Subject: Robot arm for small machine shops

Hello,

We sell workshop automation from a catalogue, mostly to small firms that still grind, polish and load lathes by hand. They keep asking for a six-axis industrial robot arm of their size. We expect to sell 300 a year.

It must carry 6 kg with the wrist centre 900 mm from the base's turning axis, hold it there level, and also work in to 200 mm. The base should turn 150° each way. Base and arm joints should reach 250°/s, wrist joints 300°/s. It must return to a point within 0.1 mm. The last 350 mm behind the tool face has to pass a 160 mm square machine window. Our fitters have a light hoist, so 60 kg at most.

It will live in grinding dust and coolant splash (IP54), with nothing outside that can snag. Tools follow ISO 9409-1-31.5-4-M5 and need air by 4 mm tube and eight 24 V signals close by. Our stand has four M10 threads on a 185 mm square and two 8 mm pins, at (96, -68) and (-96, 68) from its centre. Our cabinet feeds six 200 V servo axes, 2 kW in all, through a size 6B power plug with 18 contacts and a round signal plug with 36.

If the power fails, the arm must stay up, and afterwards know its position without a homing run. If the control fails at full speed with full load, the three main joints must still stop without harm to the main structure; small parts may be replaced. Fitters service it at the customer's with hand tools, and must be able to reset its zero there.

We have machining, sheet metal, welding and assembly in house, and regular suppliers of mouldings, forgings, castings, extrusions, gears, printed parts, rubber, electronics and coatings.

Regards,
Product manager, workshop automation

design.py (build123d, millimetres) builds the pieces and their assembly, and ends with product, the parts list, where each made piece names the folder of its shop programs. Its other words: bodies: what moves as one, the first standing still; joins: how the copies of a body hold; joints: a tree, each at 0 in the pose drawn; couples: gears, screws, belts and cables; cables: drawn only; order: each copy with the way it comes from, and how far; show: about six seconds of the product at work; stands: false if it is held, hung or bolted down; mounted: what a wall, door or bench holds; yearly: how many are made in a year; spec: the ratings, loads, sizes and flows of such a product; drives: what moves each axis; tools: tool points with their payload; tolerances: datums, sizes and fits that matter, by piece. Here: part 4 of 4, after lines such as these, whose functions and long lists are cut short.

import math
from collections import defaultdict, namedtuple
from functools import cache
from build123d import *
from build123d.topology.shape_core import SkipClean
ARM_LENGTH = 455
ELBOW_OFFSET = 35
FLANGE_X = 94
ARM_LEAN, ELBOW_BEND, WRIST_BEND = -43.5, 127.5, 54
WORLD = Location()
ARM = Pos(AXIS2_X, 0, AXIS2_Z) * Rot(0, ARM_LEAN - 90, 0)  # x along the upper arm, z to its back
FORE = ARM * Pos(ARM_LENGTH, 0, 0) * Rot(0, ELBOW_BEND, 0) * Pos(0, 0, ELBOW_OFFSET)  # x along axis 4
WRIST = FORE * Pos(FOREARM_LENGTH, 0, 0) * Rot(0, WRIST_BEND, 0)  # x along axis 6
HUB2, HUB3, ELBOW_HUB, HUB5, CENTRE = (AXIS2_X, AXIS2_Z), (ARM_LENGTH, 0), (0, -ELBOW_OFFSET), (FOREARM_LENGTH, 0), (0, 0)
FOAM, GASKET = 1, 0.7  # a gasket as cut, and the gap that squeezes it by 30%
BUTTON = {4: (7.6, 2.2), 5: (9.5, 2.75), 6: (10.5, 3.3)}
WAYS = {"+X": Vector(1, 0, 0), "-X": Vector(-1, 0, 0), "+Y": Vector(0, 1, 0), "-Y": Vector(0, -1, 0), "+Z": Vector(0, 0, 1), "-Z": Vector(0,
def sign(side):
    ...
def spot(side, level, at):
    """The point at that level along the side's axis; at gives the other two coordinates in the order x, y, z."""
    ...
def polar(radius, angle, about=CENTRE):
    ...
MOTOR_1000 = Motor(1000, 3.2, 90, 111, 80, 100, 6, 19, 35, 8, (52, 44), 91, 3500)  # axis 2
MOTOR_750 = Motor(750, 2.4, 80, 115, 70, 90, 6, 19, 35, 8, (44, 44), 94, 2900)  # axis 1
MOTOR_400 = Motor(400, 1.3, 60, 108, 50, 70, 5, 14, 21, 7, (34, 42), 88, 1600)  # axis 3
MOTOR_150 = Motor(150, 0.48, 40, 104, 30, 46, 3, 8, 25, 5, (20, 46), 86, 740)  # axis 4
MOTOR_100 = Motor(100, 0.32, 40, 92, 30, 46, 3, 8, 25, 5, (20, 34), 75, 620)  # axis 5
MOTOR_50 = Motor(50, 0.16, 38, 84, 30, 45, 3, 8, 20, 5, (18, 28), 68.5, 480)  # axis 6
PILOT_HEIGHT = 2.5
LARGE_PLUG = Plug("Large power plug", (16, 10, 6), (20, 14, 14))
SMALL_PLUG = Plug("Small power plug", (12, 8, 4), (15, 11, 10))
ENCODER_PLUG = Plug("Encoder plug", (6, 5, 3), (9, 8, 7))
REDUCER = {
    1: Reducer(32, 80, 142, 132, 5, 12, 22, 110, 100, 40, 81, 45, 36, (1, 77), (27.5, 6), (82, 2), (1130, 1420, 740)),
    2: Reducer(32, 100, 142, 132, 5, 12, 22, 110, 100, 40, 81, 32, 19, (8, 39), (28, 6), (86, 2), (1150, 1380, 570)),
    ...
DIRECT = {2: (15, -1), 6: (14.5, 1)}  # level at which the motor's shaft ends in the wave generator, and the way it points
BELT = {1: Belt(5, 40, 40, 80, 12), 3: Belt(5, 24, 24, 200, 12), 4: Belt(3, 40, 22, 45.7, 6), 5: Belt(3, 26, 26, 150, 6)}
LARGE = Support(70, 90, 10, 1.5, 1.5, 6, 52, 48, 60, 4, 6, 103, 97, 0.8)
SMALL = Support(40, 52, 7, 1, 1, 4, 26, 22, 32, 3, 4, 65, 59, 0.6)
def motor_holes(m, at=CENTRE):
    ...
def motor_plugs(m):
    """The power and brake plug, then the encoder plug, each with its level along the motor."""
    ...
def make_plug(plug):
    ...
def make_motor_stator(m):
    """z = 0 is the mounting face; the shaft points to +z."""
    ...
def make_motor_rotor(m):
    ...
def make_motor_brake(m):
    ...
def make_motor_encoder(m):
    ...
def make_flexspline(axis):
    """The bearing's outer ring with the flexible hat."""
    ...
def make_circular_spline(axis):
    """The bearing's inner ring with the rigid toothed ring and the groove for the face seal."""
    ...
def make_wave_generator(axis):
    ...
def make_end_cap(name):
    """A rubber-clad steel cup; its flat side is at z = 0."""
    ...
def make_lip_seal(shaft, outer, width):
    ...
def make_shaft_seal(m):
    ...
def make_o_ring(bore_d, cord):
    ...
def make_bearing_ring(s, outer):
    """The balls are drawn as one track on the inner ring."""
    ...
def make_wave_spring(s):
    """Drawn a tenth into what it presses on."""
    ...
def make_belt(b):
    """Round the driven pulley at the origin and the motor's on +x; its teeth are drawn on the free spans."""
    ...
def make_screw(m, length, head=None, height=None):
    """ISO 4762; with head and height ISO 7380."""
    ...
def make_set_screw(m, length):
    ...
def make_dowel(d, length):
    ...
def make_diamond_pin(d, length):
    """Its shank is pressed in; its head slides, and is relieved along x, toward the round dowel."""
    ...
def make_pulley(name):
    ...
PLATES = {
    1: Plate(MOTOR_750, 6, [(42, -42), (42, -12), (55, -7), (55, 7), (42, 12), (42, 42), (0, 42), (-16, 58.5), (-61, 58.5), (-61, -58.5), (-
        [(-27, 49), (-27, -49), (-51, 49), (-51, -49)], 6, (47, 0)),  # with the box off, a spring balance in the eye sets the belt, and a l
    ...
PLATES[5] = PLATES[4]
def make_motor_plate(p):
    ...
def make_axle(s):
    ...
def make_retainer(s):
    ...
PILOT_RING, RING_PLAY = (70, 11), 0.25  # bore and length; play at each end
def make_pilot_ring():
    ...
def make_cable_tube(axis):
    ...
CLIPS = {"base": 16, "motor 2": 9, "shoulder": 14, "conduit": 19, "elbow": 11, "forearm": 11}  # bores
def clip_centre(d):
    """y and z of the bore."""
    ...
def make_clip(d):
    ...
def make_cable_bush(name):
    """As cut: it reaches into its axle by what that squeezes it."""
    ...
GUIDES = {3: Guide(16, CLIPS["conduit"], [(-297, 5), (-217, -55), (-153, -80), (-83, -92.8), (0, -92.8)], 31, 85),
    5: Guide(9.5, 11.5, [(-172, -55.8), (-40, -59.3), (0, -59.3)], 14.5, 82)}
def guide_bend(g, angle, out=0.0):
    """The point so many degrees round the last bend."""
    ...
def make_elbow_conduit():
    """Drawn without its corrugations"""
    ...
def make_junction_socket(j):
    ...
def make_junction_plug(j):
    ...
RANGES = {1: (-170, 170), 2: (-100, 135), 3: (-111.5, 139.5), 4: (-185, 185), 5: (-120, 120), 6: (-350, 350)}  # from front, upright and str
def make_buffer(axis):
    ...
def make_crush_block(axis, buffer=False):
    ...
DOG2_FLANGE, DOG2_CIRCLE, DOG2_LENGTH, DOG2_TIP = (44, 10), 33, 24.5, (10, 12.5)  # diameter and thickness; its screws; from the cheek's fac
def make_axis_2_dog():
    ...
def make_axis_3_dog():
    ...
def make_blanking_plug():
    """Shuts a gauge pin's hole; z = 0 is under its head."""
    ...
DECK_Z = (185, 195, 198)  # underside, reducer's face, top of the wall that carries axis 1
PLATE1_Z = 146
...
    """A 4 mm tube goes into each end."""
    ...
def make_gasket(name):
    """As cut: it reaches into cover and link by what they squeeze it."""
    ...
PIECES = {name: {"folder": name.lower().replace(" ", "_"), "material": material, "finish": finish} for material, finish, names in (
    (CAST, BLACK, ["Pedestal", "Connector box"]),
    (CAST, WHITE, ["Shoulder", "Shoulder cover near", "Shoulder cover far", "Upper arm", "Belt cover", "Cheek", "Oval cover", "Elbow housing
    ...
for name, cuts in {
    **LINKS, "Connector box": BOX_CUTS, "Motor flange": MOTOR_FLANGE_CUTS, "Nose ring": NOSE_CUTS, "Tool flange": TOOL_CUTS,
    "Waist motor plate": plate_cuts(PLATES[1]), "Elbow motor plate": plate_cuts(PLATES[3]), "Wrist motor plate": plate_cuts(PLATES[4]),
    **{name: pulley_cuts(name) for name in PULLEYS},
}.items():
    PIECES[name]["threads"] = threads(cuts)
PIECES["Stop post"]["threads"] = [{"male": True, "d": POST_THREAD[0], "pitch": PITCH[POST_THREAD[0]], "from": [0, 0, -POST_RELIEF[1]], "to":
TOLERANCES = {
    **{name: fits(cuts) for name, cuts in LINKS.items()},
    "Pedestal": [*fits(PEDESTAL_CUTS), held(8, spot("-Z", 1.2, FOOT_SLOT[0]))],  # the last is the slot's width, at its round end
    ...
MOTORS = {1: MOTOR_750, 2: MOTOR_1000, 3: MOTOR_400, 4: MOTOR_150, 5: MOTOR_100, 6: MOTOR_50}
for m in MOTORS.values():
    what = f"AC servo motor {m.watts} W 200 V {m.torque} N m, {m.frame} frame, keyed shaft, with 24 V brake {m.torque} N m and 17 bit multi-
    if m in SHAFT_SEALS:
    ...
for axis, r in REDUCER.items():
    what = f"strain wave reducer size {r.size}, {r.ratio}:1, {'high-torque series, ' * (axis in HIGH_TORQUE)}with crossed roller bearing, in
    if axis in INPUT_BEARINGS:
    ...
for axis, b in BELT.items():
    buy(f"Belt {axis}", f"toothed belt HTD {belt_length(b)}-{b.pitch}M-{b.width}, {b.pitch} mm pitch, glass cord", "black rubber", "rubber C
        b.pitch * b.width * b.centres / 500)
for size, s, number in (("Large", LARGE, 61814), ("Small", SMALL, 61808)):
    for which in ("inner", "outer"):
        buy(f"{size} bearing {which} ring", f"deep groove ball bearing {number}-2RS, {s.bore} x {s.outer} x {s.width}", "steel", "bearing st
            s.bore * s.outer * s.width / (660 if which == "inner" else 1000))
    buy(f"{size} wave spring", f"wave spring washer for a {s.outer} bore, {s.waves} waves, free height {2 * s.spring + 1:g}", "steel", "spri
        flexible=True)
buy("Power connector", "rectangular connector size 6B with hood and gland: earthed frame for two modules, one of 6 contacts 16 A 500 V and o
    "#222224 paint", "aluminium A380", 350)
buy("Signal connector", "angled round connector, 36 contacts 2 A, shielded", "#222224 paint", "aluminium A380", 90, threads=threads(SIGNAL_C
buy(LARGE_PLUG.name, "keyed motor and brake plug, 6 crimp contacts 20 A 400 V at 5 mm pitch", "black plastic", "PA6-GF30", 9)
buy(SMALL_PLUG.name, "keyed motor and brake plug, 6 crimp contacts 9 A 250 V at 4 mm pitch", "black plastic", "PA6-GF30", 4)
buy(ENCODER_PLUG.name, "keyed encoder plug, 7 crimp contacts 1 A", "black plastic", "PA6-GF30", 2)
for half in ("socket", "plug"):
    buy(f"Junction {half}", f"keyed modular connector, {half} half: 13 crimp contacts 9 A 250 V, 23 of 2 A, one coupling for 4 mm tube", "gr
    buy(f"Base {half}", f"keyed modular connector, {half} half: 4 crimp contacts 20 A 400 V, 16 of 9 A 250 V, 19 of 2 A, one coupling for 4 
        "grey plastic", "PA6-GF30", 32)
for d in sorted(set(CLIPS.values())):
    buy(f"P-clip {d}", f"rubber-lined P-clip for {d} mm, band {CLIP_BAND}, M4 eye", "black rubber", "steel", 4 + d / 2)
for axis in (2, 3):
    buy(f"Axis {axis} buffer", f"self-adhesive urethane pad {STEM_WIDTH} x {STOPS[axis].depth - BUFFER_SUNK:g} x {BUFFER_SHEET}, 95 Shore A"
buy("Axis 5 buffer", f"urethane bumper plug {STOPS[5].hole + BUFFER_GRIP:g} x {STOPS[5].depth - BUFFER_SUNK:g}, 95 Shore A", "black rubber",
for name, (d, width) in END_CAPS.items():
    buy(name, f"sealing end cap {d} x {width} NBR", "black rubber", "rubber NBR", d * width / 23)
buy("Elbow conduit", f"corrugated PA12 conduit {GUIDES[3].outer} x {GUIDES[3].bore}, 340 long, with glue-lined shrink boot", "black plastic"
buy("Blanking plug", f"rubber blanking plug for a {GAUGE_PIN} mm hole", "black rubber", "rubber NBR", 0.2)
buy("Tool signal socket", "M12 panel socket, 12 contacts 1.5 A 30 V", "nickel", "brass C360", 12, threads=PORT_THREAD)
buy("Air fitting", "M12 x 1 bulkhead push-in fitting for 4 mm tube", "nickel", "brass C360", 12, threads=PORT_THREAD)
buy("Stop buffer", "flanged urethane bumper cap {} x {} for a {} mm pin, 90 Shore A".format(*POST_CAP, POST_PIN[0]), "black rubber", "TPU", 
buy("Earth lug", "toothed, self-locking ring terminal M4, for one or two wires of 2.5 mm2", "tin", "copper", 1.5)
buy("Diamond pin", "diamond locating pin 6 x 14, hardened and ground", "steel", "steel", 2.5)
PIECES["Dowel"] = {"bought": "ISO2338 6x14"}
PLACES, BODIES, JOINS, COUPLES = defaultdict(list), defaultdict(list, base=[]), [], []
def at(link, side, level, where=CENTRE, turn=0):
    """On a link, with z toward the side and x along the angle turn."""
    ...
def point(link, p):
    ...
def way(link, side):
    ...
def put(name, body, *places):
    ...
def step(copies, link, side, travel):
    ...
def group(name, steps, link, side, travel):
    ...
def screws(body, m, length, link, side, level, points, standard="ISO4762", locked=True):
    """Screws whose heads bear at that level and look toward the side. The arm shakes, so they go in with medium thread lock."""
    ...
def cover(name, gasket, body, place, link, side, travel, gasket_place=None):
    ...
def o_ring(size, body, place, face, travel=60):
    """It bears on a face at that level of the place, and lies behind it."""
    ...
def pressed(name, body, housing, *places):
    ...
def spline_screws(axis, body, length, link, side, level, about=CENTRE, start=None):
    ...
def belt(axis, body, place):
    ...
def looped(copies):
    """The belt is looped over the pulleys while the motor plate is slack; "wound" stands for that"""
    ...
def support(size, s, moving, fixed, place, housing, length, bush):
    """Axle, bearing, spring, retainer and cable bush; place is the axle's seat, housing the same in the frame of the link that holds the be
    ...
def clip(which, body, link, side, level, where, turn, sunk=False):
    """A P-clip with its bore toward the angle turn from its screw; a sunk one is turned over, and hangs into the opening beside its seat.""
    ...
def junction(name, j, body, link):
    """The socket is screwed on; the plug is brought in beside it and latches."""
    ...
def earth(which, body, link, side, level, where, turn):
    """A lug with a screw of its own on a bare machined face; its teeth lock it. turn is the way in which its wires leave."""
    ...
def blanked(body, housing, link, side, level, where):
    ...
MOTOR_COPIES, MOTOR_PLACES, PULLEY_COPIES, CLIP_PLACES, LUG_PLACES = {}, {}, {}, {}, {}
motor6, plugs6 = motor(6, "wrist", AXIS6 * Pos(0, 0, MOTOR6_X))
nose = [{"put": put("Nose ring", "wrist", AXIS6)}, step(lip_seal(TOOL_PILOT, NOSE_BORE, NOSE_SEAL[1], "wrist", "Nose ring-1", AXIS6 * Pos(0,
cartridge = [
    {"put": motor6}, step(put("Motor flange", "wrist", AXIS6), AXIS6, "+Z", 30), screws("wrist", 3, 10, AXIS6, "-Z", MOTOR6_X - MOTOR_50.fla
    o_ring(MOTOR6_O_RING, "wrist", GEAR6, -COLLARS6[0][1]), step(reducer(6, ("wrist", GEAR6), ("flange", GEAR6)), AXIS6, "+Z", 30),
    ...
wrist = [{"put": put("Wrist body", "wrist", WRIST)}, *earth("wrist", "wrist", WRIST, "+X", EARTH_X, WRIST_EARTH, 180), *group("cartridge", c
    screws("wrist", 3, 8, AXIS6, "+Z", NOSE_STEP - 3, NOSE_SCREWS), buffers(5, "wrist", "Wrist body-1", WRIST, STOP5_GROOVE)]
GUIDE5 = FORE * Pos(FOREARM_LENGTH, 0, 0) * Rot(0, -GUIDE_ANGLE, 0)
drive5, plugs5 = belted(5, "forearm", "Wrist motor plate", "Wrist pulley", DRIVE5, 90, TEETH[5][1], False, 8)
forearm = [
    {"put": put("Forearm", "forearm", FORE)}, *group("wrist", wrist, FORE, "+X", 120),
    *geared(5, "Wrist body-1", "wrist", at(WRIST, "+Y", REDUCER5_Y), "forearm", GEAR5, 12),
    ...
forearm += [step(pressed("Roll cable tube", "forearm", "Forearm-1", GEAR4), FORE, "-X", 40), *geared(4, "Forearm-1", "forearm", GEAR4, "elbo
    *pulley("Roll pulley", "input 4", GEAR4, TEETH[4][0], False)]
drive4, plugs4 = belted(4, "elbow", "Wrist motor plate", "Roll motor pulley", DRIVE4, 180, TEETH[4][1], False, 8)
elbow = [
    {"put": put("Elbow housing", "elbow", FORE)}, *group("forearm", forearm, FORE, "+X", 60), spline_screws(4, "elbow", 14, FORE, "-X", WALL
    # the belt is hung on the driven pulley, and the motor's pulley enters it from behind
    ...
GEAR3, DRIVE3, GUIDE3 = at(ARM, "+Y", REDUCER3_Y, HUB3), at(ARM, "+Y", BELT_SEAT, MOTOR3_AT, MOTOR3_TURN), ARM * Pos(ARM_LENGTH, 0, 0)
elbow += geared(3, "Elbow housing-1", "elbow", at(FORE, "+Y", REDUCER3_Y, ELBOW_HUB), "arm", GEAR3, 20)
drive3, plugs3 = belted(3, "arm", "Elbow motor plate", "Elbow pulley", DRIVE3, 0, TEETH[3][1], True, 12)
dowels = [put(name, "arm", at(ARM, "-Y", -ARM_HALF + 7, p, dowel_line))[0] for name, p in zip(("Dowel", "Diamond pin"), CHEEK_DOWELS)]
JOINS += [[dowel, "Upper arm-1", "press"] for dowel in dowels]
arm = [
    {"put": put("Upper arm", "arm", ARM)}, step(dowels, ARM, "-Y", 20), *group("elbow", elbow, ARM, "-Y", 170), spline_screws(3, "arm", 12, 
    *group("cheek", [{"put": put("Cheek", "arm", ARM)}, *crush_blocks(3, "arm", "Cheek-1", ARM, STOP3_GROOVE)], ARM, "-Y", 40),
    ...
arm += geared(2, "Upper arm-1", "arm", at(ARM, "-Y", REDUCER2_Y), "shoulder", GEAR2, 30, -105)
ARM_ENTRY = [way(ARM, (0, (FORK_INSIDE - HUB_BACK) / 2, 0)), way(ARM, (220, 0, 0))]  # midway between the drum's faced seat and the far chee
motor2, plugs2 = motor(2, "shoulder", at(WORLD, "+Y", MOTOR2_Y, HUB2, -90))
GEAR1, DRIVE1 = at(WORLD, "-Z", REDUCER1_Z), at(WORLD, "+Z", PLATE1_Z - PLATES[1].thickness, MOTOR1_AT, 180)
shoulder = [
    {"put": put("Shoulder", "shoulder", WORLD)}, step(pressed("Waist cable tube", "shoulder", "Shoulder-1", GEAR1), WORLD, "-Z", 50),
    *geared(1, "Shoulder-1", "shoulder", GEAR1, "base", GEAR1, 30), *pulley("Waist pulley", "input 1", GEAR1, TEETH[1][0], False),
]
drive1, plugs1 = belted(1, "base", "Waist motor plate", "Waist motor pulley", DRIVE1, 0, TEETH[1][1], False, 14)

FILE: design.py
BOARD_PLACE = at(WORLD, "+X", BOARD_X, BOARD_AT)
box = [
    {"put": put("Connector box", "base", WORLD)},
    step(put("Power connector", "base", WORLD), WORLD, "-X", 30), step(put("Signal connector", "base", WORLD), WORLD, "-X", 70),
    {**screws("base", 4, 12, WORLD, "-X", BOX_BACK - 5, POWER_SCREWS), "travel": 70}, screws("base", 3, 10, WORLD, "+X", BOX_BACK + 6, SIGNAL_SCREWS),
    step(put("Air fitting", "base", at(WORLD, "-X", BOX_BACK, AIR_AT)), WORLD, "-X", 20),
    step(put("Battery board", "base", BOARD_PLACE), WORLD, "+X", 50), screws("base", 3, 6, BOARD_PLACE, "+Z", BOARD_THICKNESS, BOARD_HOLES, locked=False),
    *earth("box", "base", WORLD, "+X", BOARD_X, EARTH_AT, 180),
]
JOINS.append(["Elbow conduit-1", f"P-clip {CLIPS['conduit']}-1", "clamp"])
FAR_SIDE = FORE * Rot(180, 0, 0)
ORDER = [
    {"put": put("Pedestal", "base", WORLD)},
    step(put("Stop post", "base", at(WORLD, "+Z", POST_Z, POST_AT)), WORLD, "+Z", 30),
    step(pressed("Stop buffer", "base", "Stop post-1", at(WORLD, "+Z", POST_Z + POST_COLLAR[1], POST_AT)), WORLD, "+Z", 30),
    *group("shoulder", shoulder, WORLD, "+Z", 110), spline_screws(1, "base", 20, WORLD, "-Z", DECK_Z[0]),
    *group("drive 1", [*drive1, plugs1], WORLD, "-X", 150), screws("base", 6, 16, WORLD, "-Z", PLATE1_Z - PLATES[1].thickness, PLATE1_SCREWS), looped(belt(1, "base", DRIVE1)),
    {"group": "arm", "steps": arm}, {"put": ["@arm"], "path": ARM_ENTRY},
    step(put("Pilot ring", "shoulder", at(WORLD, "+Y", MOTOR2_Y + PILOT_HEIGHT + RING_PLAY, HUB2)), WORLD, "-Y", 90),
    spline_screws(2, "shoulder", 12, WORLD, "-Y", MOTOR2_Y + 5.5, HUB2, 0),
    o_ring(MOTOR2_O_RING, "shoulder", at(WORLD, "-Y", MOTOR2_Y, HUB2), 0, 90), step(motor2, WORLD, "-Y", 110),
    screws("shoulder", 6, 16, WORLD, "-Y", MOTOR2_Y - MOTOR_1000.flange, motor_holes(MOTOR_1000, HUB2)), plugs2,
    screws("motor 2", 6, 12, WORLD, "+Y", REDUCER2_Y - DIRECT[2][0] + 2, [HUB2]),
    step(pressed("End cap", "arm", "Flexspline 2-1", at(ARM, "-Y", REDUCER2_Y)), ARM, "+Y", 50),
    *support("Large", LARGE, "arm", "shoulder", at(ARM, "+Y", HUB_BACK), at(WORLD, "+Y", HUB_BACK, HUB2), 20, "Shoulder cable bush"),
    step(put("Axis 2 dog", "shoulder", at(WORLD, "-Y", FORK_OUTSIDE, DOG2_AT, DOG2_ANGLE + 90)), WORLD, "+Y", 40),
    screws("shoulder", 6, 20, WORLD, "+Y", FORK_OUTSIDE + DOG2_FLANGE[1], DOG2_SCREWS), blanked("shoulder", "Shoulder-1", WORLD, "+Y", FORK_OUTSIDE, ZERO2),
    # the main harness is threaded here, with the conduit on it; motor 3 is plugged outside the arm, on a loop of its leads, and then goes in
    {"put": put("Elbow conduit", "arm", GUIDE3), "in_place": "threaded"},
    *group("drive 3", [*drive3, plugs3], ARM, "+Y", 130), screws("arm", 4, 12, ARM, "+Y", BELT_SEAT + PLATES[3].thickness, PLATE3_SCREWS), looped(belt(3, "arm", DRIVE3)),
    *clip("conduit", "arm", ARM, "-Y", CLIP_SEAT, CHEEK_CLIP, -90), *earth("arm", "arm", ARM, "-Y", OVAL_FLOOR, CHEEK_EARTH, 90),
    *clip("shoulder", "shoulder", WORLD, "+Y", FORK_OUTSIDE, SHOULDER_CLIP, CLIP_LEAN), *clip("motor 2", "shoulder", WORLD, "-Y", -FORK_OUTSIDE, SHOULDER_CLIP, CLIP_LEAN),
    *earth("shoulder", "shoulder", WORLD, "+Y", FORK_OUTSIDE, SHOULDER_EARTH, 215),
    *clip("base", "base", WORLD, "-Z", SHELF_Z[0], BASE_CLIP, 90), *earth("base", "base", WORLD, "-Z", SHELF_Z[0], BASE_EARTH, 180),
    *junction("Base", BASE_JUNCTION, "base", WORLD),
    step(put("Box gasket", "base", WORLD), WORLD, "-X", 20), *group("box", box, WORLD, "-X", 40), screws("base", 5, 16, WORLD, "-X", BOX_SEAT, BOX_SCREWS),
    step(put("Bottom gasket", "base", WORLD), WORLD, "-Z", 20),
    step(put("Bottom plate", "base", Pos(0, 0, BOTTOM_RECESS - BOTTOM_THICKNESS)), WORLD, "-Z", 30),
    screws("base", 4, 10, WORLD, "-Z", BOTTOM_RECESS - BOTTOM_THICKNESS, BOTTOM_SCREWS, "ISO7380"),
    *cover("Shoulder cover far", "Shoulder gasket", "shoulder", WORLD, WORLD, "+Y", 70),
    *cover("Shoulder cover near", "Shoulder gasket", "shoulder", WORLD, WORLD, "-Y", 70, Pos(0, -2 * FORK_OUTSIDE - GASKET, 0)),
    *(screws("shoulder", 4, length, WORLD, side, sign(side) * (FORK_OUTSIDE + length - 6), points) for side in ("+Y", "-Y") for length, points in SHOULDER_COVER_SCREWS.items()),
    *cover("Belt cover", "Belt cover gasket", "arm", ARM, ARM, "+Y", 40),
    *(screws("arm", 4, length, ARM, "+Y", BELT_SEAT + length - 7, points) for length, points in BELT_COVER_SCREWS.items()),
    *cover("Oval cover", "Oval gasket", "arm", ARM, ARM, "-Y", 20), screws("arm", 4, 12, ARM, "-Y", OVAL_SEAT - 5, OVAL_SCREWS),
    *cover("Elbow cover", "Elbow gasket", "elbow", FORE, FORE, "-X", 40), screws("elbow", 3, 12, FORE, "-X", ELBOW_BACK - 6, ELBOW_SCREWS),
    *(s for link in (FORE, FAR_SIDE) for s in (*cover("Forearm cover", "Forearm gasket", "forearm", link, link, "-Y", 30),
        screws("forearm", 3, 8, link, "-Y", -SIDE_SEAT - 3, FOREARM_SCREWS[:2]), screws("forearm", 3, 10, link, "-Y", -SIDE_SEAT - 5, FOREARM_SCREWS[2:]))),
]

# ---------------------------------------------------------------- axes and drives
# Link that carries it, link that it moves, a point and its direction, range from the pose, rated and peak N m, degrees a second.
# The torques are the reducers' catalogue ratings. Stretched level with 6 kg, axis 2 holds 165 N m: 93% of its rated 178, and 69% of the 240 that the motor gives through it.
# Axis 4 gets 0.48 x 40 / 22 x 0.95 = 0.83 N m at its input; less 0.27 for the hollow unit's seals and bearings, that is 21 N m at 50:1 and 75%.
# Axes 1, 2, 3 and 5 have buffered stops; the controller limits 4 and 6, which turn more than once. Each range is that of one axis alone: the controller also keeps the arm
# off the pedestal. That of axis 3 ends 4.5 short of 116 back and 144 forward, where the corners of a rolled forearm meet the fork
Joint = namedtuple("Joint", "on moves at axis range rated peak speed")
TRAVEL = {n: [end - {2: ARM_LEAN, 3: ELBOW_BEND, 5: WRIST_BEND}.get(n, 0) for end in ends] for n, ends in RANGES.items()}
AXES = {
    1: Joint("base", "shoulder", point(WORLD, (0, 0, DECK_Z[1])), way(WORLD, "+Z"), TRAVEL[1], 118, 304, 360),
    2: Joint("shoulder", "arm", ARM.position, way(ARM, "+Y"), TRAVEL[2], 178, 433, 288),
    3: Joint("arm", "elbow", point(ARM, (ARM_LENGTH, 0, 0)), way(ARM, "+Y"), TRAVEL[3], 63, 137, 360),
    4: Joint("elbow", "forearm", point(FORE, (SPLINE4_X, 0, 0)), way(FORE, "+X"), TRAVEL[4], 19, 43, 380),
    5: Joint("forearm", "wrist", WRIST.position, way(FORE, "+Y"), TRAVEL[5], 19, 43, 390),
    6: Joint("wrist", "flange", point(WRIST, (SPLINE6_X, 0, 0)), way(WRIST, "+X"), TRAVEL[6], 5.4, 18, 615),
}
JOINTS = [{"name": f"axis {n}", "type": "hinge", "on": j.on, "moves": j.moves, "at": j.at, "axis": j.axis, "range": j.range} for n, j in AXES.items()]
for n, j in AXES.items():
    rotor, shaft = f"motor {n}", f"motor {n}" if n in DIRECT else f"input {n}"
    JOINTS.append({"name": shaft, "type": "hinge", "on": j.on, "moves": shaft, "at": j.at, "axis": j.axis})
    ratio, output = (REDUCER[n].ratio + 1, "Circular spline") if n == 6 else (-REDUCER[n].ratio, "Flexspline")
    COUPLES.append({"follows": shaft, "drive": f"axis {n}", "ratio": ratio, "between": [f"Wave generator {n}-1", f"{output} {n}-1"], "unit": True})
    if n in BELT:
        JOINTS.append({"name": rotor, "type": "hinge", "on": j.on, "moves": rotor, "at": MOTOR_PLACES[n].position, "axis": j.axis})
        COUPLES.append({"follows": rotor, "drive": shaft, "between": [PULLEY_COPIES[rotor], PULLEY_COPIES[shaft]], "belt": f"Belt {n}-1"})

# ---------------------------------------------------------------- harness
# Each lead is a set of loose, fine-stranded ETFE cores, and the leads lie together in a greased, braided sleeve, as inside such arms: no jacket has to twist.
# They are threaded with their crimped contacts bare, which then click into the plugs and connectors.
#   power 1 and 2: phases and earth 1.5 mm2, brake pair 0.5;  power 3: 0.75 and 0.5;  power 4 to 6: 0.5 and 0.25
#   encoder: 5 V, battery and a screened data pair, 0.14 mm2;  tool: 9 x 0.25 mm2;  air: 4 mm tube;  earth: 2.5 mm2, from lug to lug
#   in the box: the brake pairs of axes 2 to 6, that of axis 1, and the feed of the board (six data pairs, 5 V and the screen)
LEADS = {"encoder 6": 3.5, "power 6": 4.5, "earth": 3, "air": 4, "tool": 4, "encoder 5": 3.5, "power 5": 4.5, "encoder 4": 3.5, "power 4": 4.5, "encoder 3": 3.5, "power 3": 5,
    "encoder 2": 3.5, "power 2": 6, "encoder 1": 3.5, "power 1": 6, "brakes": 5, "brake 1": 2.5, "feed": 4.5}  # diameters, those that go furthest first
COLOURS = {"power": "orange plastic", "encoder": "green plastic", "tool": "grey plastic", "air": "blue plastic", "earth": "yellow plastic", "brakes": "black plastic",
    "brake": "black plastic", "feed": "green plastic"}
BEND = 3.3  # radius, in diameters
# How the first so many leads lie in a bundle: these are 17, 15, 13.6, 12 and 8.4 across
PACKINGS = {
    13: [(-1.9, -1.4), (5.5, 2.9), (-0.7, 2.9), (-2.1, 6.1), (1.8, 0.5), (-6.2, -2.5), (2.1, 5.9), (3.7, -5.6), (-3.3, -5.3), (1.2, -3.2), (5.7, -1.8), (0.4, -6.7), (-5.1, 2.1)],
    11: [(-2.3, 0.3), (3.7, 3.7), (0.7, 1.5), (-4.3, 3.4), (0.6, -2.1), (-5.8, -0.4), (-0.5, 5.2), (3.2, -4.8), (-3.7, -3.8), (-0.2, -5.8), (4.9, -0.9)],
    9: [(-1.5, 0.2), (4.3, 1.6), (1.5, -1), (-3.3, 3.4), (1.4, -4.6), (-5, 0), (0.8, 4.5), (4.5, -2.4), (-2.7, -3.6)],
    7: [(-0.4, -0.2), (3.7, 0.4), (3.1, -3.2), (-3.4, 2.1), (-0.4, -4), (-3.7, -2), (0.6, 3.7)],
    3: [(-1.6, 1.7), (1.9, 0), (-1.6, -1.9)],
    "flat": [(-1.4, -0.5), (4, 3.5), (1.7, 0.5), (-4.8, 3.4), (1.3, -3), (-8.3, 2), (-0.5, 3.4), (5, -4), (-5.4, -0.8), (-2.3, -3.9), (7, -0.2)],
}


def on(body, link, *points):
    return [(body, point(link, p)) for p in points]


def in_clip(which, *alongs):
    """Points on the line through a clip's bore."""
    body, place = CLIP_PLACES[which]
    return on(body, place, *((x, *clip_centre(CLIPS[which])) for x in alongs))


def coil(body, link, about, *turns):
    """The corners of a loop round an axis, each (radius, angle, y)."""
    return on(body, link, *(spot("+Y", y, polar(r, angle, about)) for r, angle, y in turns))


def in_guide(axis, body, place):
    """The corners along a guide, with its last bend in four."""
    g = GUIDES[axis]
    bend = [guide_bend(g, 22.5 * (k + 0.5), g.radius * (1 / math.cos(math.radians(11.25)) - 1)) for k in range(4)]
    return on(body, place, *((x, y, 0) for x, y in (*g.corners[:-1], *bend)))


def in_junction(j, end, y, out=0, x=0):
    """A point so far out of the socket's end (0) or the plug's (2)."""
    return sum(j.section[:2]) / 2 + x, y, j.levels[end] + math.copysign(out, j.levels[end] - j.levels[1])


# The trunk, stretch by stretch: its packing, its corners with the body that holds each, and the way across it where that matters.
# Axes 1, 3, 4 and 5 twist it, laid in a loose helix and clamped at mid-travel, over 520, 350, 340 and 205 mm: 330, 360, 540 and 590 degrees a metre each way. Its length there
# does not change; at axes 3 and 5 it turns in its guide, between boot or clip and the bush in the axle.
# At axis 2 it runs from a clip round a loop of 400 mm, which winds up like a clock spring.
Stretch = namedtuple("Stretch", "packing corners wide", defaults=(None,))
TRUNK = {
    "plug": Stretch(13, on("base", WORLD, *(in_junction(BASE_JUNCTION, 2, -30, out) for out in (0, 24))), way(WORLD, "+X")),
    "neck": Stretch(13, on("base", WORLD, (-104, -50, 66), (-70, -52, 66))),
    "base": Stretch(13, [*in_clip("base", 36, -46), *on("base", WORLD, (58, 0, 30), (0, 0, 30)), *on("shoulder", WORLD, (0, 0, 240))]),
    "window": Stretch(11, on("shoulder", WORLD, (0, 0, 272))),
    "shoulder clip": Stretch(11, in_clip("shoulder", -40)),
    "shoulder loop": Stretch(11, [*in_clip("shoulder", 24), *coil("shoulder", WORLD, HUB2, (53, 195, 87), (53, 145, 90), (53, 95, 93), (53, 45, 96), (53, -5, 98), (56, -70, 101)),
        *on("arm", ARM, (0, 104, 0), (0, 70, 0))]),
    "channel": Stretch("flat", on("arm", ARM, (0, 47.5, 0), (83, 47.5, 0), (118, 35, 0)), way(ARM, "+Z")),
    "conduit": Stretch(9, [*on("arm", ARM, (138, 20, 0)), *in_guide(3, "arm", GUIDE3)[1:], *on("elbow", FORE, (0, -57, -ELBOW_OFFSET))]),
    "elbow": Stretch(7, on("elbow", FORE, (0, -39, -35), (-24, -34, -80), (-48, 14, -75), in_junction(ELBOW_JUNCTION, 0, 14))),
    "roll": Stretch(7, [*in_clip("elbow", ELBOW_JUNCTION.levels[2], 24), *on("elbow", FORE, (5, 8, 36), (50, 0, 0)), *on("forearm", FORE, (162, 0, 0)),
        *in_clip("forearm", -26, 8)]),
    "guide": Stretch(3, [*in_guide(5, "forearm", GUIDE5), *on("wrist", WRIST, (0, -41, 0))], way(FORE, "-Y")),
}


@cache
def lanes():
    """For each stretch and corner: its body, and where each lead passes it."""
    rows = [(name, s, body, p) for name, s in TRUNK.items() for body, p in s.corners]
    ways = [(b[3] - a[3]).normalized() for a, b in zip(rows, rows[1:])]
    out, wide = defaultdict(list), None
    for (name, s, body, corner), before, after in zip(rows, ways[:1] + ways, ways + ways[-1:]):
        along = (before + after).normalized()
        wide = s.wide if s.wide and not out[name] else wide
        wide = (wide - before * wide.dot(before)).normalized()
        offsets = [wide * u + before.cross(wide) * v for u, v in PACKINGS[s.packing]]
        out[name].append((body, dict(zip(LEADS, (corner + o - before * o.dot(along) / before.dot(along) for o in offsets)))))
        wide -= along * 2 * wide.dot(along)
    return out


def lane(lead, first, last=None):
    """A lead's corners along the trunk, from one stretch to another."""
    names = list(TRUNK)
    return [(body, where[lead]) for name in names[names.index(first): names.index(last or first) + 1] for body, where in lanes()[name]]


def cable(d, finish, route):
    """A cable along (body, corner), its corners rounded to the bend radius or as far as they have room."""
    ways = [(b - a).normalized() for (_, a), (_, b) in zip(route, route[1:])]
    lengths = [(b - a).length for (_, a), (_, b) in zip(route, route[1:])]
    needs = [0, *(BEND * d * math.tan(math.radians(u.get_angle(v)) / 2) + 1 for u, v in zip(ways, ways[1:])), 0]
    through = [[route[0][0], route[0][1], ways[0]]]
    for k in range(1, len(route) - 1):
        body, corner = route[k]
        lead = needs[k] * min(1, *(0.97 * lengths[j] / (needs[j] + needs[j + 1]) for j in (k - 1, k)))
        through += [[body, corner - ways[k - 1] * lead, ways[k - 1]], [body, corner + ways[k] * lead, ways[k]]]
    return {"d": d, "finish": finish, "through": [*through, [*route[-1], ways[-1]]]}


def contact(connector, across, up, reach=14):
    """From a contact of a connector, straight into the box."""
    return [("base", Vector(BOX_BACK + 12 + out, connector[0] + across, connector[1] + up)) for out in (0, reach)]


def from_power(axis):
    """Axes 1 and 2 have the upper module."""
    return contact(POWER_AT, (axis % 2 - 0.5) * 16, 16 - 12 * ((axis - 1) // 2))


def to_socket(k):
    """Over a loop that lets the box be drawn off, and down into the base's junction."""
    return on("base", WORLD, *(in_junction(BASE_JUNCTION, 0, -46 + 4.5 * k, out, 4 * (-1) ** k) for out in (50, 0)))


def from_board(axis):
    """From the axis' header, round a loop that lets the box be drawn off."""
    u, v = ENCODER_HEADERS[axis - 1]
    return [*on("base", BOARD_PLACE, (u, v, HEADER_TOP), (u, v, 23)), *on("base", WORLD, (-150, u + 20, 156), (-141, u - 8, 156), (-145, 2 * axis - 4, 68))]


def from_base(lead, last):
    """Along the trunk from the junction, or for an encoder from the board."""
    return [*from_board(int(lead[-1])), *lane(lead, "neck", last)] if lead.startswith("encoder") else lane(lead, "plug", last)


def to_plug(lead, outlet, reach):
    """Straight into a motor's plug, by its back (+X) or a side."""
    kind, axis = lead.split()
    m = MOTORS[int(axis)]
    plug, z = motor_plugs(m)[kind == "encoder"]
    middle, half = Vector(m.frame / 2 + plug.body[2] / 2, 0, z), plug.body["YZX".index(outlet[1])] / 2
    return on(AXES[int(axis)].on, MOTOR_PLACES[int(axis)], *(middle + WAYS[outlet] * (half + out) for out in (reach, 0)))


def to_lug(which, reach):
    body, place = LUG_PLACES[which]
    return on(body, place, *((LUG_LENGTH + out, 0, 2.5) for out in (reach, 0)))


def to_port(k, reach):
    return on("forearm", FORE, *(spot("+Z", PORT_Z - 7 - out, TOOL_PORTS[k]) for out in (reach, 0)))


def beside_conduit(z):
    """From the arm's channel to the cheek's bowl."""
    return on("arm", GUIDE3, *((x, y + 3, z) for x, y in GUIDES[3].corners[:3]), (CHEEK_EARTH[0] - ARM_LENGTH, -84, z))


def to_motor_2(lead, across):
    """Out of the waist, through the near window and its clip."""
    beside = lambda corners: [(body, p + Vector(across, 0, 0)) for body, p in corners]
    return [*from_base(lead, "base"), *beside([*on("shoulder", WORLD, (0, 0, 273)), *in_clip("motor 2", 39, -10)])]


ROUTES = [
    *((f"power {axis}", [*from_power(axis), *to_socket(axis - 2)]) for axis in range(2, 7)),
    ("brakes", [*contact(SIGNAL_AT, -5, 4), *to_socket(5)]),
    ("tool", [*contact(SIGNAL_AT, 0, 7), *to_socket(6)]),
    ("air", [*on("base", WORLD, *(spot("+X", BOX_BACK + out, AIR_AT) for out in (7, 22)), (-188, 14, 128)), *to_socket(7)]),
    ("feed", [*contact(SIGNAL_AT, 4, 2, 68), *on("base", BOARD_PLACE, (*FEED_HEADER, 26), (*FEED_HEADER, HEADER_TOP))]),
    ("power 1", [*from_power(1), *on("base", WORLD, (-150, 0, 150), (-132, 42, 110)), *to_plug("power 1", "-Y", 26)]),
    ("brake 1", [*contact(SIGNAL_AT, 4, -5), *on("base", WORLD, (-150, 30, 150), (-132, 47, 110)), *to_plug("power 1", "-Y", 30)]),
    ("encoder 1", [*from_board(1)[:-2], *on("base", WORLD, (-136, 42, 150), (-128, 28, 100)), *to_plug("encoder 1", "-Y", 20)]),
    ("power 2", [*to_motor_2("power 2", -1.7), *to_plug("power 2", "+Y", 28)]),
    ("encoder 2", [*to_motor_2("encoder 2", 3), *to_plug("encoder 2", "+Y", 24)]),
    # the leads of motor 3 have a loop, so that it is plugged outside the arm
    ("power 3", [*from_base("power 3", "channel"), *on("arm", ARM, (200, 40, 20), (200, 23, 47), (150, 11, 40)), *to_plug("power 3", "+X", 60)]),
    ("encoder 3", [*from_base("encoder 3", "channel"), *on("arm", ARM, (205, 45, 20), (205, 20, 46), (140, 5, 44)), *to_plug("encoder 3", "+X", 70)]),
    ("power 4", [*from_base("power 4", "conduit"), *on("elbow", FORE, (0, -38, -35), (-8, -38, 6)), *to_plug("power 4", "+X", 20)]),
    ("encoder 4", [*from_base("encoder 4", "conduit"), *on("elbow", FORE, (-4, -36, -35), (-20, -36, 2)), *to_plug("encoder 4", "+X", 18)]),
    *((lead, from_base(lead, "elbow")) for lead in ("power 5", "encoder 5", "power 6", "encoder 6", "tool", "air")),
    # beyond the elbow's junction; the leads of motor 6 are plugged on the bench, and go out through the axle
    ("power 5", [*lane("power 5", "roll"), *to_plug("power 5", "-Y", 14)]),
    ("encoder 5", [*lane("encoder 5", "roll"), *to_plug("encoder 5", "-Y", 14)]),
    ("power 6", [*lane("power 6", "roll", "guide"), *to_plug("power 6", "+Z", 15)]),
    ("encoder 6", [*lane("encoder 6", "roll", "guide"), *on("wrist", WRIST, (0, -24, 2), (-8, -23, 22)), *to_plug("encoder 6", "-Y", 16)]),
    ("tool", [*lane("tool", "roll"), *on("forearm", FORE, (240, -40, 28)), *to_port(0, 22)]),
    ("air", [*lane("air", "roll"), *on("forearm", FORE, (240, -40, 28), (250, -12, 28)), *to_port(1, 22)]),
    # the earth bond crosses axes 1 to 5; the motors' earth cores end on the power connector's frame
    ("earth", [*contact(POWER_AT, 0, 23), *on("base", WORLD, (-180, -22, 128)), *to_lug("box", 30)]),
    ("earth", [*to_lug("box", 22)[::-1], *on("base", WORLD, (-144, 0, 140), (-146, -2, 68)), *lane("earth", "neck"), *to_lug("base", 14)]),
    ("earth", [*to_lug("base", 20)[::-1], *on("base", WORLD, (-60, -49, 29)), *lane("earth", "base", "window"), *on("shoulder", WORLD, (6, 80, 274)), *to_lug("shoulder", 12)]),
    ("earth", [*to_lug("shoulder", 24)[::-1], *lane("earth", "shoulder clip", "channel"), *beside_conduit(24), *to_lug("arm", 6)]),
    ("earth", [*to_lug("arm", 5)[::-1], *beside_conduit(20)[::-1], *on("arm", ARM, (124, 30, 22), (120, 33, 0)), *lane("earth", "conduit", "elbow")]),
    ("earth", [*on("elbow", FORE, (-56, -4, ELBOW_JUNCTION.levels[0]), (-57, -6, -64)), *to_lug("elbow", 12)]),
    ("earth", [*lane("earth", "roll"), *on("forearm", FORE, (242, -48, 26)), *to_lug("forearm", 20)]),
    ("earth", [*to_lug("forearm", 12)[::-1], *on("forearm", FORE, (200, -54, 0), (206, -55, 31)), *lane("earth", "guide"),
        *on("wrist", WRIST, (2, -26, 0), (14, -26, 22)), *to_lug("wrist", 12)]),
]

# Supplies, all from the cabinet, whose two-channel stop circuit removes the torque and drops the brakes:
#   six servo amplifiers, 200 V three-phase, on the power connector's 18 contacts: 4.5 and 6 A (13 and 18 A peak) to axes 1 and 2, by its 16 A contacts and 20 A plugs;
#   8 A peak to axis 3, 4.5 A to axis 4 and 3.3 A to axes 5 and 6, by its 10 A contacts and 9 A plugs;
#   each is fused there, and guards its motor and cable by the square of the current over time;
#   on the signal connector, one wire to each of its 36 contacts: 24 V, 2 A for the six brakes, each on an output of its own (12); 24 V, 1.5 A for the tool's signals and their return (9);
#   and, by the board, a serial pair from each encoder to its amplifier (12), 5 V, 1 A for all six (2), and their screens (1);
#   3.6 V, 0.3 mA from the board's cells through its six headers to the encoders, whether the cabinet's cable is plugged in or not.
# Each motor has an orange lead (phases, earth, brake pair) to its power plug and a green one (5 V, battery, data) to its encoder plug.
CABLES = [cable(LEADS[lead], COLOURS[lead.split()[0]], route) for lead, route in ROUTES]

if __name__ == "__main__":
    assembly = Compound(children=[
        *[place * make_pedestal() for place in PLACES["Pedestal"]],  # Pedestal
        *[place * make_connector_box() for place in PLACES["Connector box"]],  # Connector box
        *[place * make_shoulder() for place in PLACES["Shoulder"]],  # Shoulder
        *[place * make_shoulder_cover("-Y") for place in PLACES["Shoulder cover near"]],  # Shoulder cover near
        *[place * make_shoulder_cover("+Y") for place in PLACES["Shoulder cover far"]],  # Shoulder cover far
        *[place * make_upper_arm() for place in PLACES["Upper arm"]],  # Upper arm
        *[place * make_belt_cover() for place in PLACES["Belt cover"]],  # Belt cover
        *[place * make_cheek() for place in PLACES["Cheek"]],  # Cheek
        *[place * make_oval_cover() for place in PLACES["Oval cover"]],  # Oval cover
        *[place * make_elbow() for place in PLACES["Elbow housing"]],  # Elbow housing
        *[place * make_elbow_cover() for place in PLACES["Elbow cover"]],  # Elbow cover
        *[place * make_forearm() for place in PLACES["Forearm"]],  # Forearm
        *[place * make_forearm_cover() for place in PLACES["Forearm cover"]],  # Forearm cover
        *[place * make_wrist_body() for place in PLACES["Wrist body"]],  # Wrist body
        *[place * make_wrist_carrier() for place in PLACES["Wrist carrier"]],  # Wrist carrier
        *[place * make_motor_flange() for place in PLACES["Motor flange"]],  # Motor flange
        *[place * make_nose_ring() for place in PLACES["Nose ring"]],  # Nose ring
        *[place * make_pilot_ring() for place in PLACES["Pilot ring"]],  # Pilot ring

        *[place * make_cable_tube(4) for place in PLACES["Roll cable tube"]],  # Roll cable tube
        *[place * make_pulley("Waist pulley") for place in PLACES["Waist pulley"]],  # Waist pulley
        *[place * make_pulley("Waist motor pulley") for place in PLACES["Waist motor pulley"]],  # Waist motor pulley
        *[place * make_pulley("Elbow pulley") for place in PLACES["Elbow pulley"]],  # Elbow pulley
        *[place * make_pulley("Roll pulley") for place in PLACES["Roll pulley"]],  # Roll pulley
        *[place * make_pulley("Roll motor pulley") for place in PLACES["Roll motor pulley"]],  # Roll motor pulley
        *[place * make_pulley("Wrist pulley") for place in PLACES["Wrist pulley"]],  # Wrist pulley
        *[place * make_tool_flange() for place in PLACES["Tool flange"]],  # Tool flange
        *[place * make_axle(LARGE) for place in PLACES["Large axle"]],  # Large axle
        *[place * make_axle(SMALL) for place in PLACES["Small axle"]],  # Small axle
        *[place * make_stop_post() for place in PLACES["Stop post"]],  # Stop post
        *[place * make_axis_2_dog() for place in PLACES["Axis 2 dog"]],  # Axis 2 dog
        *[place * make_crush_block(2) for place in PLACES["Axis 2 crush block"]],  # Axis 2 crush block
        *[place * make_axis_3_dog() for place in PLACES["Axis 3 dog"]],  # Axis 3 dog
        *[place * make_crush_block(3) for place in PLACES["Axis 3 crush block"]],  # Axis 3 crush block
        *[place * make_bottom_plate() for place in PLACES["Bottom plate"]],  # Bottom plate
        *[place * make_motor_plate(PLATES[1]) for place in PLACES["Waist motor plate"]],  # Waist motor plate
        *[place * make_motor_plate(PLATES[3]) for place in PLACES["Elbow motor plate"]],  # Elbow motor plate
        *[place * make_motor_plate(PLATES[4]) for place in PLACES["Wrist motor plate"]],  # Wrist motor plate
        *[place * make_retainer(LARGE) for place in PLACES["Large retainer"]],  # Large retainer
        *[place * make_retainer(SMALL) for place in PLACES["Small retainer"]],  # Small retainer
        *[place * make_cable_tube(1) for place in PLACES["Waist cable tube"]],  # Waist cable tube
        *[place * make_wrist_guide() for place in PLACES["Wrist cable guide"]],  # Wrist cable guide
        *[place * make_cable_bush("Shoulder cable bush") for place in PLACES["Shoulder cable bush"]],  # Shoulder cable bush
        *[place * make_cable_bush("Elbow cable bush") for place in PLACES["Elbow cable bush"]],  # Elbow cable bush
        *[place * make_cable_bush("Wrist cable bush") for place in PLACES["Wrist cable bush"]],  # Wrist cable bush
        *[place * make_gasket("Box gasket") for place in PLACES["Box gasket"]],  # Box gasket
        *[place * make_gasket("Shoulder gasket") for place in PLACES["Shoulder gasket"]],  # Shoulder gasket
        *[place * make_gasket("Belt cover gasket") for place in PLACES["Belt cover gasket"]],  # Belt cover gasket
        *[place * make_gasket("Oval gasket") for place in PLACES["Oval gasket"]],  # Oval gasket
        *[place * make_gasket("Elbow gasket") for place in PLACES["Elbow gasket"]],  # Elbow gasket
        *[place * make_gasket("Forearm gasket") for place in PLACES["Forearm gasket"]],  # Forearm gasket
        *[place * make_gasket("Bottom gasket") for place in PLACES["Bottom gasket"]],  # Bottom gasket
        *[place * make_battery_board() for place in PLACES["Battery board"]],  # Battery board
        *[place * make_air_fitting() for place in PLACES["Air fitting"]],  # Air fitting
        *[place * make_crush_block(2, buffer=True) for place in PLACES["Axis 2 buffer"]],  # Axis 2 buffer
        *[place * make_crush_block(3, buffer=True) for place in PLACES["Axis 3 buffer"]],  # Axis 3 buffer
        *[place * make_buffer(5) for place in PLACES["Axis 5 buffer"]],  # Axis 5 buffer
        *[place * make_junction_plug(BASE_JUNCTION) for place in PLACES["Base plug"]],  # Base plug
        *[place * make_junction_socket(BASE_JUNCTION) for place in PLACES["Base socket"]],  # Base socket
        *[place * make_belt(BELT[1]) for place in PLACES["Belt 1"]],  # Belt 1
        *[place * make_belt(BELT[3]) for place in PLACES["Belt 3"]],  # Belt 3
        *[place * make_belt(BELT[4]) for place in PLACES["Belt 4"]],  # Belt 4
        *[place * make_belt(BELT[5]) for place in PLACES["Belt 5"]],  # Belt 5
        *[place * make_blanking_plug() for place in PLACES["Blanking plug"]],  # Blanking plug
        *[place * make_motor_brake(MOTOR_50) for place in PLACES["Brake 50 W"]],  # Brake 50 W
        *[place * make_motor_brake(MOTOR_100) for place in PLACES["Brake 100 W"]],  # Brake 100 W
        *[place * make_motor_brake(MOTOR_150) for place in PLACES["Brake 150 W"]],  # Brake 150 W
        *[place * make_motor_brake(MOTOR_400) for place in PLACES["Brake 400 W"]],  # Brake 400 W
        *[place * make_motor_brake(MOTOR_750) for place in PLACES["Brake 750 W"]],  # Brake 750 W
        *[place * make_motor_brake(MOTOR_1000) for place in PLACES["Brake 1000 W"]],  # Brake 1000 W
        *[place * make_screw(4, 10, *BUTTON[4]) for place in PLACES["Button screw M4x10 with thread lock"]],  # Button screw M4x10 with thread lock
        *[place * make_screw(5, 6, *BUTTON[5]) for place in PLACES["Button screw M5x6 with thread lock"]],  # Button screw M5x6 with thread lock
        *[place * make_screw(6, 12, *BUTTON[6]) for place in PLACES["Button screw M6x12 with thread lock"]],  # Button screw M6x12 with thread lock
        *[place * make_circular_spline(1) for place in PLACES["Circular spline 1"]],  # Circular spline 1
        *[place * make_circular_spline(2) for place in PLACES["Circular spline 2"]],  # Circular spline 2
        *[place * make_circular_spline(3) for place in PLACES["Circular spline 3"]],  # Circular spline 3
        *[place * make_circular_spline(4) for place in PLACES["Circular spline 4"]],  # Circular spline 4
        *[place * make_circular_spline(5) for place in PLACES["Circular spline 5"]],  # Circular spline 5
        *[place * make_circular_spline(6) for place in PLACES["Circular spline 6"]],  # Circular spline 6
        *[place * make_diamond_pin(6, 14) for place in PLACES["Diamond pin"]],  # Diamond pin
        *[place * make_dowel(6, 14) for place in PLACES["Dowel"]],  # Dowel
        *[place * make_earth_lug() for place in PLACES["Earth lug"]],  # Earth lug
        *[place * make_elbow_conduit() for place in PLACES["Elbow conduit"]],  # Elbow conduit
        *[place * make_motor_encoder(MOTOR_50) for place in PLACES["Encoder 50 W"]],  # Encoder 50 W
        *[place * make_motor_encoder(MOTOR_100) for place in PLACES["Encoder 100 W"]],  # Encoder 100 W
        *[place * make_motor_encoder(MOTOR_150) for place in PLACES["Encoder 150 W"]],  # Encoder 150 W
        *[place * make_motor_encoder(MOTOR_400) for place in PLACES["Encoder 400 W"]],  # Encoder 400 W
        *[place * make_motor_encoder(MOTOR_750) for place in PLACES["Encoder 750 W"]],  # Encoder 750 W
        *[place * make_motor_encoder(MOTOR_1000) for place in PLACES["Encoder 1000 W"]],  # Encoder 1000 W
        *[place * make_plug(ENCODER_PLUG) for place in PLACES["Encoder plug"]],  # Encoder plug
        *[place * make_end_cap("End cap") for place in PLACES["End cap"]],  # End cap
        *[place * make_end_cap("Sight cap") for place in PLACES["Sight cap"]],  # Sight cap
        *[place * make_flexspline(1) for place in PLACES["Flexspline 1"]],  # Flexspline 1
        *[place * make_flexspline(2) for place in PLACES["Flexspline 2"]],  # Flexspline 2
        *[place * make_flexspline(3) for place in PLACES["Flexspline 3"]],  # Flexspline 3
        *[place * make_flexspline(4) for place in PLACES["Flexspline 4"]],  # Flexspline 4
        *[place * make_flexspline(5) for place in PLACES["Flexspline 5"]],  # Flexspline 5
        *[place * make_flexspline(6) for place in PLACES["Flexspline 6"]],  # Flexspline 6
        *[place * make_junction_plug(ELBOW_JUNCTION) for place in PLACES["Junction plug"]],  # Junction plug
        *[place * make_junction_socket(ELBOW_JUNCTION) for place in PLACES["Junction socket"]],  # Junction socket
        *[place * make_bearing_ring(LARGE, False) for place in PLACES["Large bearing inner ring"]],  # Large bearing inner ring
        *[place * make_bearing_ring(LARGE, True) for place in PLACES["Large bearing outer ring"]],  # Large bearing outer ring
        *[place * make_plug(LARGE_PLUG) for place in PLACES["Large power plug"]],  # Large power plug
        *[place * make_wave_spring(LARGE) for place in PLACES["Large wave spring"]],  # Large wave spring
        *[place * make_lip_seal(40, 55, 6) for place in PLACES["Lip seal 40x55x6"]],  # Lip seal 40x55x6
        *[place * make_lip_seal(60, 80, 5) for place in PLACES["Lip seal 60x80x5"]],  # Lip seal 60x80x5
        *[place * make_lip_seal(60, 80, 6) for place in PLACES["Lip seal 60x80x6"]],  # Lip seal 60x80x6
        *[place * make_lip_seal(85, 110, 5) for place in PLACES["Lip seal 85x110x5"]],  # Lip seal 85x110x5
        *[place * make_lip_seal(110, 142, 6) for place in PLACES["Lip seal 110x142x6"]],  # Lip seal 110x142x6
        *[place * make_o_ring(27, 1.5) for place in PLACES["O-ring 27x1.5"]],  # O-ring 27x1.5
        *[place * make_o_ring(36, 1.5) for place in PLACES["O-ring 36x1.5"]],  # O-ring 36x1.5
        *[place * make_o_ring(44, 1.5) for place in PLACES["O-ring 44x1.5"]],  # O-ring 44x1.5
        *[place * make_o_ring(55, 1) for place in PLACES["O-ring 55x1"]],  # O-ring 55x1
        *[place * make_o_ring(64, 2) for place in PLACES["O-ring 64x2"]],  # O-ring 64x2
        *[place * make_o_ring(82, 2) for place in PLACES["O-ring 82x2"]],  # O-ring 82x2
        *[place * make_o_ring(84, 1.5) for place in PLACES["O-ring 84x1.5"]],  # O-ring 84x1.5
        *[place * make_o_ring(86, 2) for place in PLACES["O-ring 86x2"]],  # O-ring 86x2
        *[place * make_clip(9) for place in PLACES["P-clip 9"]],  # P-clip 9
        *[place * make_clip(11) for place in PLACES["P-clip 11"]],  # P-clip 11
        *[place * make_clip(14) for place in PLACES["P-clip 14"]],  # P-clip 14
        *[place * make_clip(16) for place in PLACES["P-clip 16"]],  # P-clip 16
        *[place * make_clip(19) for place in PLACES["P-clip 19"]],  # P-clip 19
        *[place * make_power_connector() for place in PLACES["Power connector"]],  # Power connector
        *[place * make_motor_rotor(MOTOR_50) for place in PLACES["Rotor 50 W"]],  # Rotor 50 W
        *[place * make_motor_rotor(MOTOR_100) for place in PLACES["Rotor 100 W"]],  # Rotor 100 W
        *[place * make_motor_rotor(MOTOR_150) for place in PLACES["Rotor 150 W"]],  # Rotor 150 W
        *[place * make_motor_rotor(MOTOR_400) for place in PLACES["Rotor 400 W"]],  # Rotor 400 W
        *[place * make_motor_rotor(MOTOR_750) for place in PLACES["Rotor 750 W"]],  # Rotor 750 W
        *[place * make_motor_rotor(MOTOR_1000) for place in PLACES["Rotor 1000 W"]],  # Rotor 1000 W
        *[place * make_screw(3, 6) for place in PLACES["Screw M3x6"]],  # Screw M3x6
        *[place * make_screw(3, 6) for place in PLACES["Screw M3x6 with thread lock"]],  # Screw M3x6 with thread lock
        *[place * make_screw(3, 8) for place in PLACES["Screw M3x8 with thread lock"]],  # Screw M3x8 with thread lock
        *[place * make_screw(3, 10) for place in PLACES["Screw M3x10 with thread lock"]],  # Screw M3x10 with thread lock
        *[place * make_screw(3, 12) for place in PLACES["Screw M3x12 with thread lock"]],  # Screw M3x12 with thread lock
        *[place * make_screw(3, 14) for place in PLACES["Screw M3x14 with thread lock"]],  # Screw M3x14 with thread lock
        *[place * make_screw(3, 16) for place in PLACES["Screw M3x16 with thread lock"]],  # Screw M3x16 with thread lock
        *[place * make_screw(4, 6) for place in PLACES["Screw M4x6"]],  # Screw M4x6
        *[place * make_screw(4, 8) for place in PLACES["Screw M4x8 with thread lock"]],  # Screw M4x8 with thread lock
        *[place * make_screw(4, 10) for place in PLACES["Screw M4x10 with thread lock"]],  # Screw M4x10 with thread lock
        *[place * make_screw(4, 12) for place in PLACES["Screw M4x12 with thread lock"]],  # Screw M4x12 with thread lock
        *[place * make_screw(4, 20) for place in PLACES["Screw M4x20 with thread lock"]],  # Screw M4x20 with thread lock
        *[place * make_screw(4, 30) for place in PLACES["Screw M4x30 with thread lock"]],  # Screw M4x30 with thread lock
        *[place * make_screw(4, 35) for place in PLACES["Screw M4x35 with thread lock"]],  # Screw M4x35 with thread lock
        *[place * make_screw(4, 40) for place in PLACES["Screw M4x40 with thread lock"]],  # Screw M4x40 with thread lock
        *[place * make_screw(4, 50) for place in PLACES["Screw M4x50 with thread lock"]],  # Screw M4x50 with thread lock
        *[place * make_screw(5, 8) for place in PLACES["Screw M5x8 with thread lock"]],  # Screw M5x8 with thread lock
        *[place * make_screw(5, 12) for place in PLACES["Screw M5x12 with thread lock"]],  # Screw M5x12 with thread lock
        *[place * make_screw(5, 16) for place in PLACES["Screw M5x16 with thread lock"]],  # Screw M5x16 with thread lock
        *[place * make_screw(5, 20) for place in PLACES["Screw M5x20 with thread lock"]],  # Screw M5x20 with thread lock
        *[place * make_screw(5, 30) for place in PLACES["Screw M5x30 with thread lock"]],  # Screw M5x30 with thread lock
        *[place * make_screw(6, 8) for place in PLACES["Screw M6x8 with thread lock"]],  # Screw M6x8 with thread lock
        *[place * make_screw(6, 12) for place in PLACES["Screw M6x12 with thread lock"]],  # Screw M6x12 with thread lock
        *[place * make_screw(6, 14) for place in PLACES["Screw M6x14 with thread lock"]],  # Screw M6x14 with thread lock
        *[place * make_screw(6, 16) for place in PLACES["Screw M6x16 with thread lock"]],  # Screw M6x16 with thread lock
        *[place * make_screw(6, 20) for place in PLACES["Screw M6x20 with thread lock"]],  # Screw M6x20 with thread lock
        *[place * make_screw(6, 30) for place in PLACES["Screw M6x30 with thread lock"]],  # Screw M6x30 with thread lock
        *[place * make_set_screw(3, 3) for place in PLACES["Set screw M3x3 with thread lock"]],  # Set screw M3x3 with thread lock
        *[place * make_set_screw(4, 4) for place in PLACES["Set screw M4x4 with thread lock"]],  # Set screw M4x4 with thread lock
        *[place * make_shaft_seal(MOTOR_50) for place in PLACES["Shaft seal 50 W"]],  # Shaft seal 50 W
        *[place * make_shaft_seal(MOTOR_1000) for place in PLACES["Shaft seal 1000 W"]],  # Shaft seal 1000 W
        *[place * make_signal_connector() for place in PLACES["Signal connector"]],  # Signal connector
        *[place * make_bearing_ring(SMALL, False) for place in PLACES["Small bearing inner ring"]],  # Small bearing inner ring
        *[place * make_bearing_ring(SMALL, True) for place in PLACES["Small bearing outer ring"]],  # Small bearing outer ring
        *[place * make_plug(SMALL_PLUG) for place in PLACES["Small power plug"]],  # Small power plug
        *[place * make_wave_spring(SMALL) for place in PLACES["Small wave spring"]],  # Small wave spring
        *[place * make_motor_stator(MOTOR_50) for place in PLACES["Stator 50 W"]],  # Stator 50 W
        *[place * make_motor_stator(MOTOR_100) for place in PLACES["Stator 100 W"]],  # Stator 100 W
        *[place * make_motor_stator(MOTOR_150) for place in PLACES["Stator 150 W"]],  # Stator 150 W
        *[place * make_motor_stator(MOTOR_400) for place in PLACES["Stator 400 W"]],  # Stator 400 W
        *[place * make_motor_stator(MOTOR_750) for place in PLACES["Stator 750 W"]],  # Stator 750 W
        *[place * make_motor_stator(MOTOR_1000) for place in PLACES["Stator 1000 W"]],  # Stator 1000 W
        *[place * make_stop_buffer() for place in PLACES["Stop buffer"]],  # Stop buffer
        *[place * make_tool_signal_socket() for place in PLACES["Tool signal socket"]],  # Tool signal socket
        *[place * make_wave_generator(1) for place in PLACES["Wave generator 1"]],  # Wave generator 1
        *[place * make_wave_generator(2) for place in PLACES["Wave generator 2"]],  # Wave generator 2
        *[place * make_wave_generator(3) for place in PLACES["Wave generator 3"]],  # Wave generator 3
        *[place * make_wave_generator(4) for place in PLACES["Wave generator 4"]],  # Wave generator 4
        *[place * make_wave_generator(5) for place in PLACES["Wave generator 5"]],  # Wave generator 5
        *[place * make_wave_generator(6) for place in PLACES["Wave generator 6"]],  # Wave generator 6
    ])


def plain(value):
    """Vectors as lists of numbers."""
    if isinstance(value, dict):
        return {key: plain(v) for key, v in value.items()}
    if isinstance(value, (list, tuple, Vector)):
        return [plain(v) for v in value]
    return round(value, 6) if isinstance(value, float) else value


product = plain({
    "name": "Six-axis industrial robot arm, 6 kg, 900 mm",
    "yearly": 300,
    "pieces": PIECES,
    "bodies": BODIES,
    "joins": JOINS,
    "joints": JOINTS,
    "couples": COUPLES,
    "drives": [{"joint": f"axis {n}", "by": MOTOR_COPIES[n][:2], "rated": j.rated, "peak": j.peak, "speed": j.speed, "brake": True} for n, j in AXES.items()],
    "tools": [{"on": "Tool flange-1", "at": point(WRIST, (FLANGE_X, 0, 0)), "payload_kg": 6}],
    "cables": CABLES,
    "order": ORDER,
    "tolerances": {name: {"general": "ISO 2768-mK", "features": features} for name, features in TOLERANCES.items()},
    "stands": False,
    "mounted": ["Pedestal-1"],
    "show": [
        {"move": {"axis 1": -70, "axis 2": 75, "axis 3": -35, "axis 5": -4}, "seconds": 1.3},
        {"move": {"axis 2": 95, "axis 3": -42, "axis 5": -17, "axis 6": 90}, "seconds": 0.7},
        {"move": {"axis 2": 45, "axis 3": -40, "axis 5": 25, "axis 6": 0}, "seconds": 0.8},
        {"move": {"axis 1": 105, "axis 2": 70, "axis 3": -75, "axis 4": 120, "axis 5": -110, "axis 6": -200}, "seconds": 1.6},
        {"move": {"axis 4": -80, "axis 6": 180}, "seconds": 1},
        {"move": {"axis 1": 0, "axis 2": 0, "axis 3": 0, "axis 4": 0, "axis 5": 0, "axis 6": 0}, "seconds": 1.3},
    ],
    "spec": {"grams": 50000, "volts": 200, "watts": 2000},
})
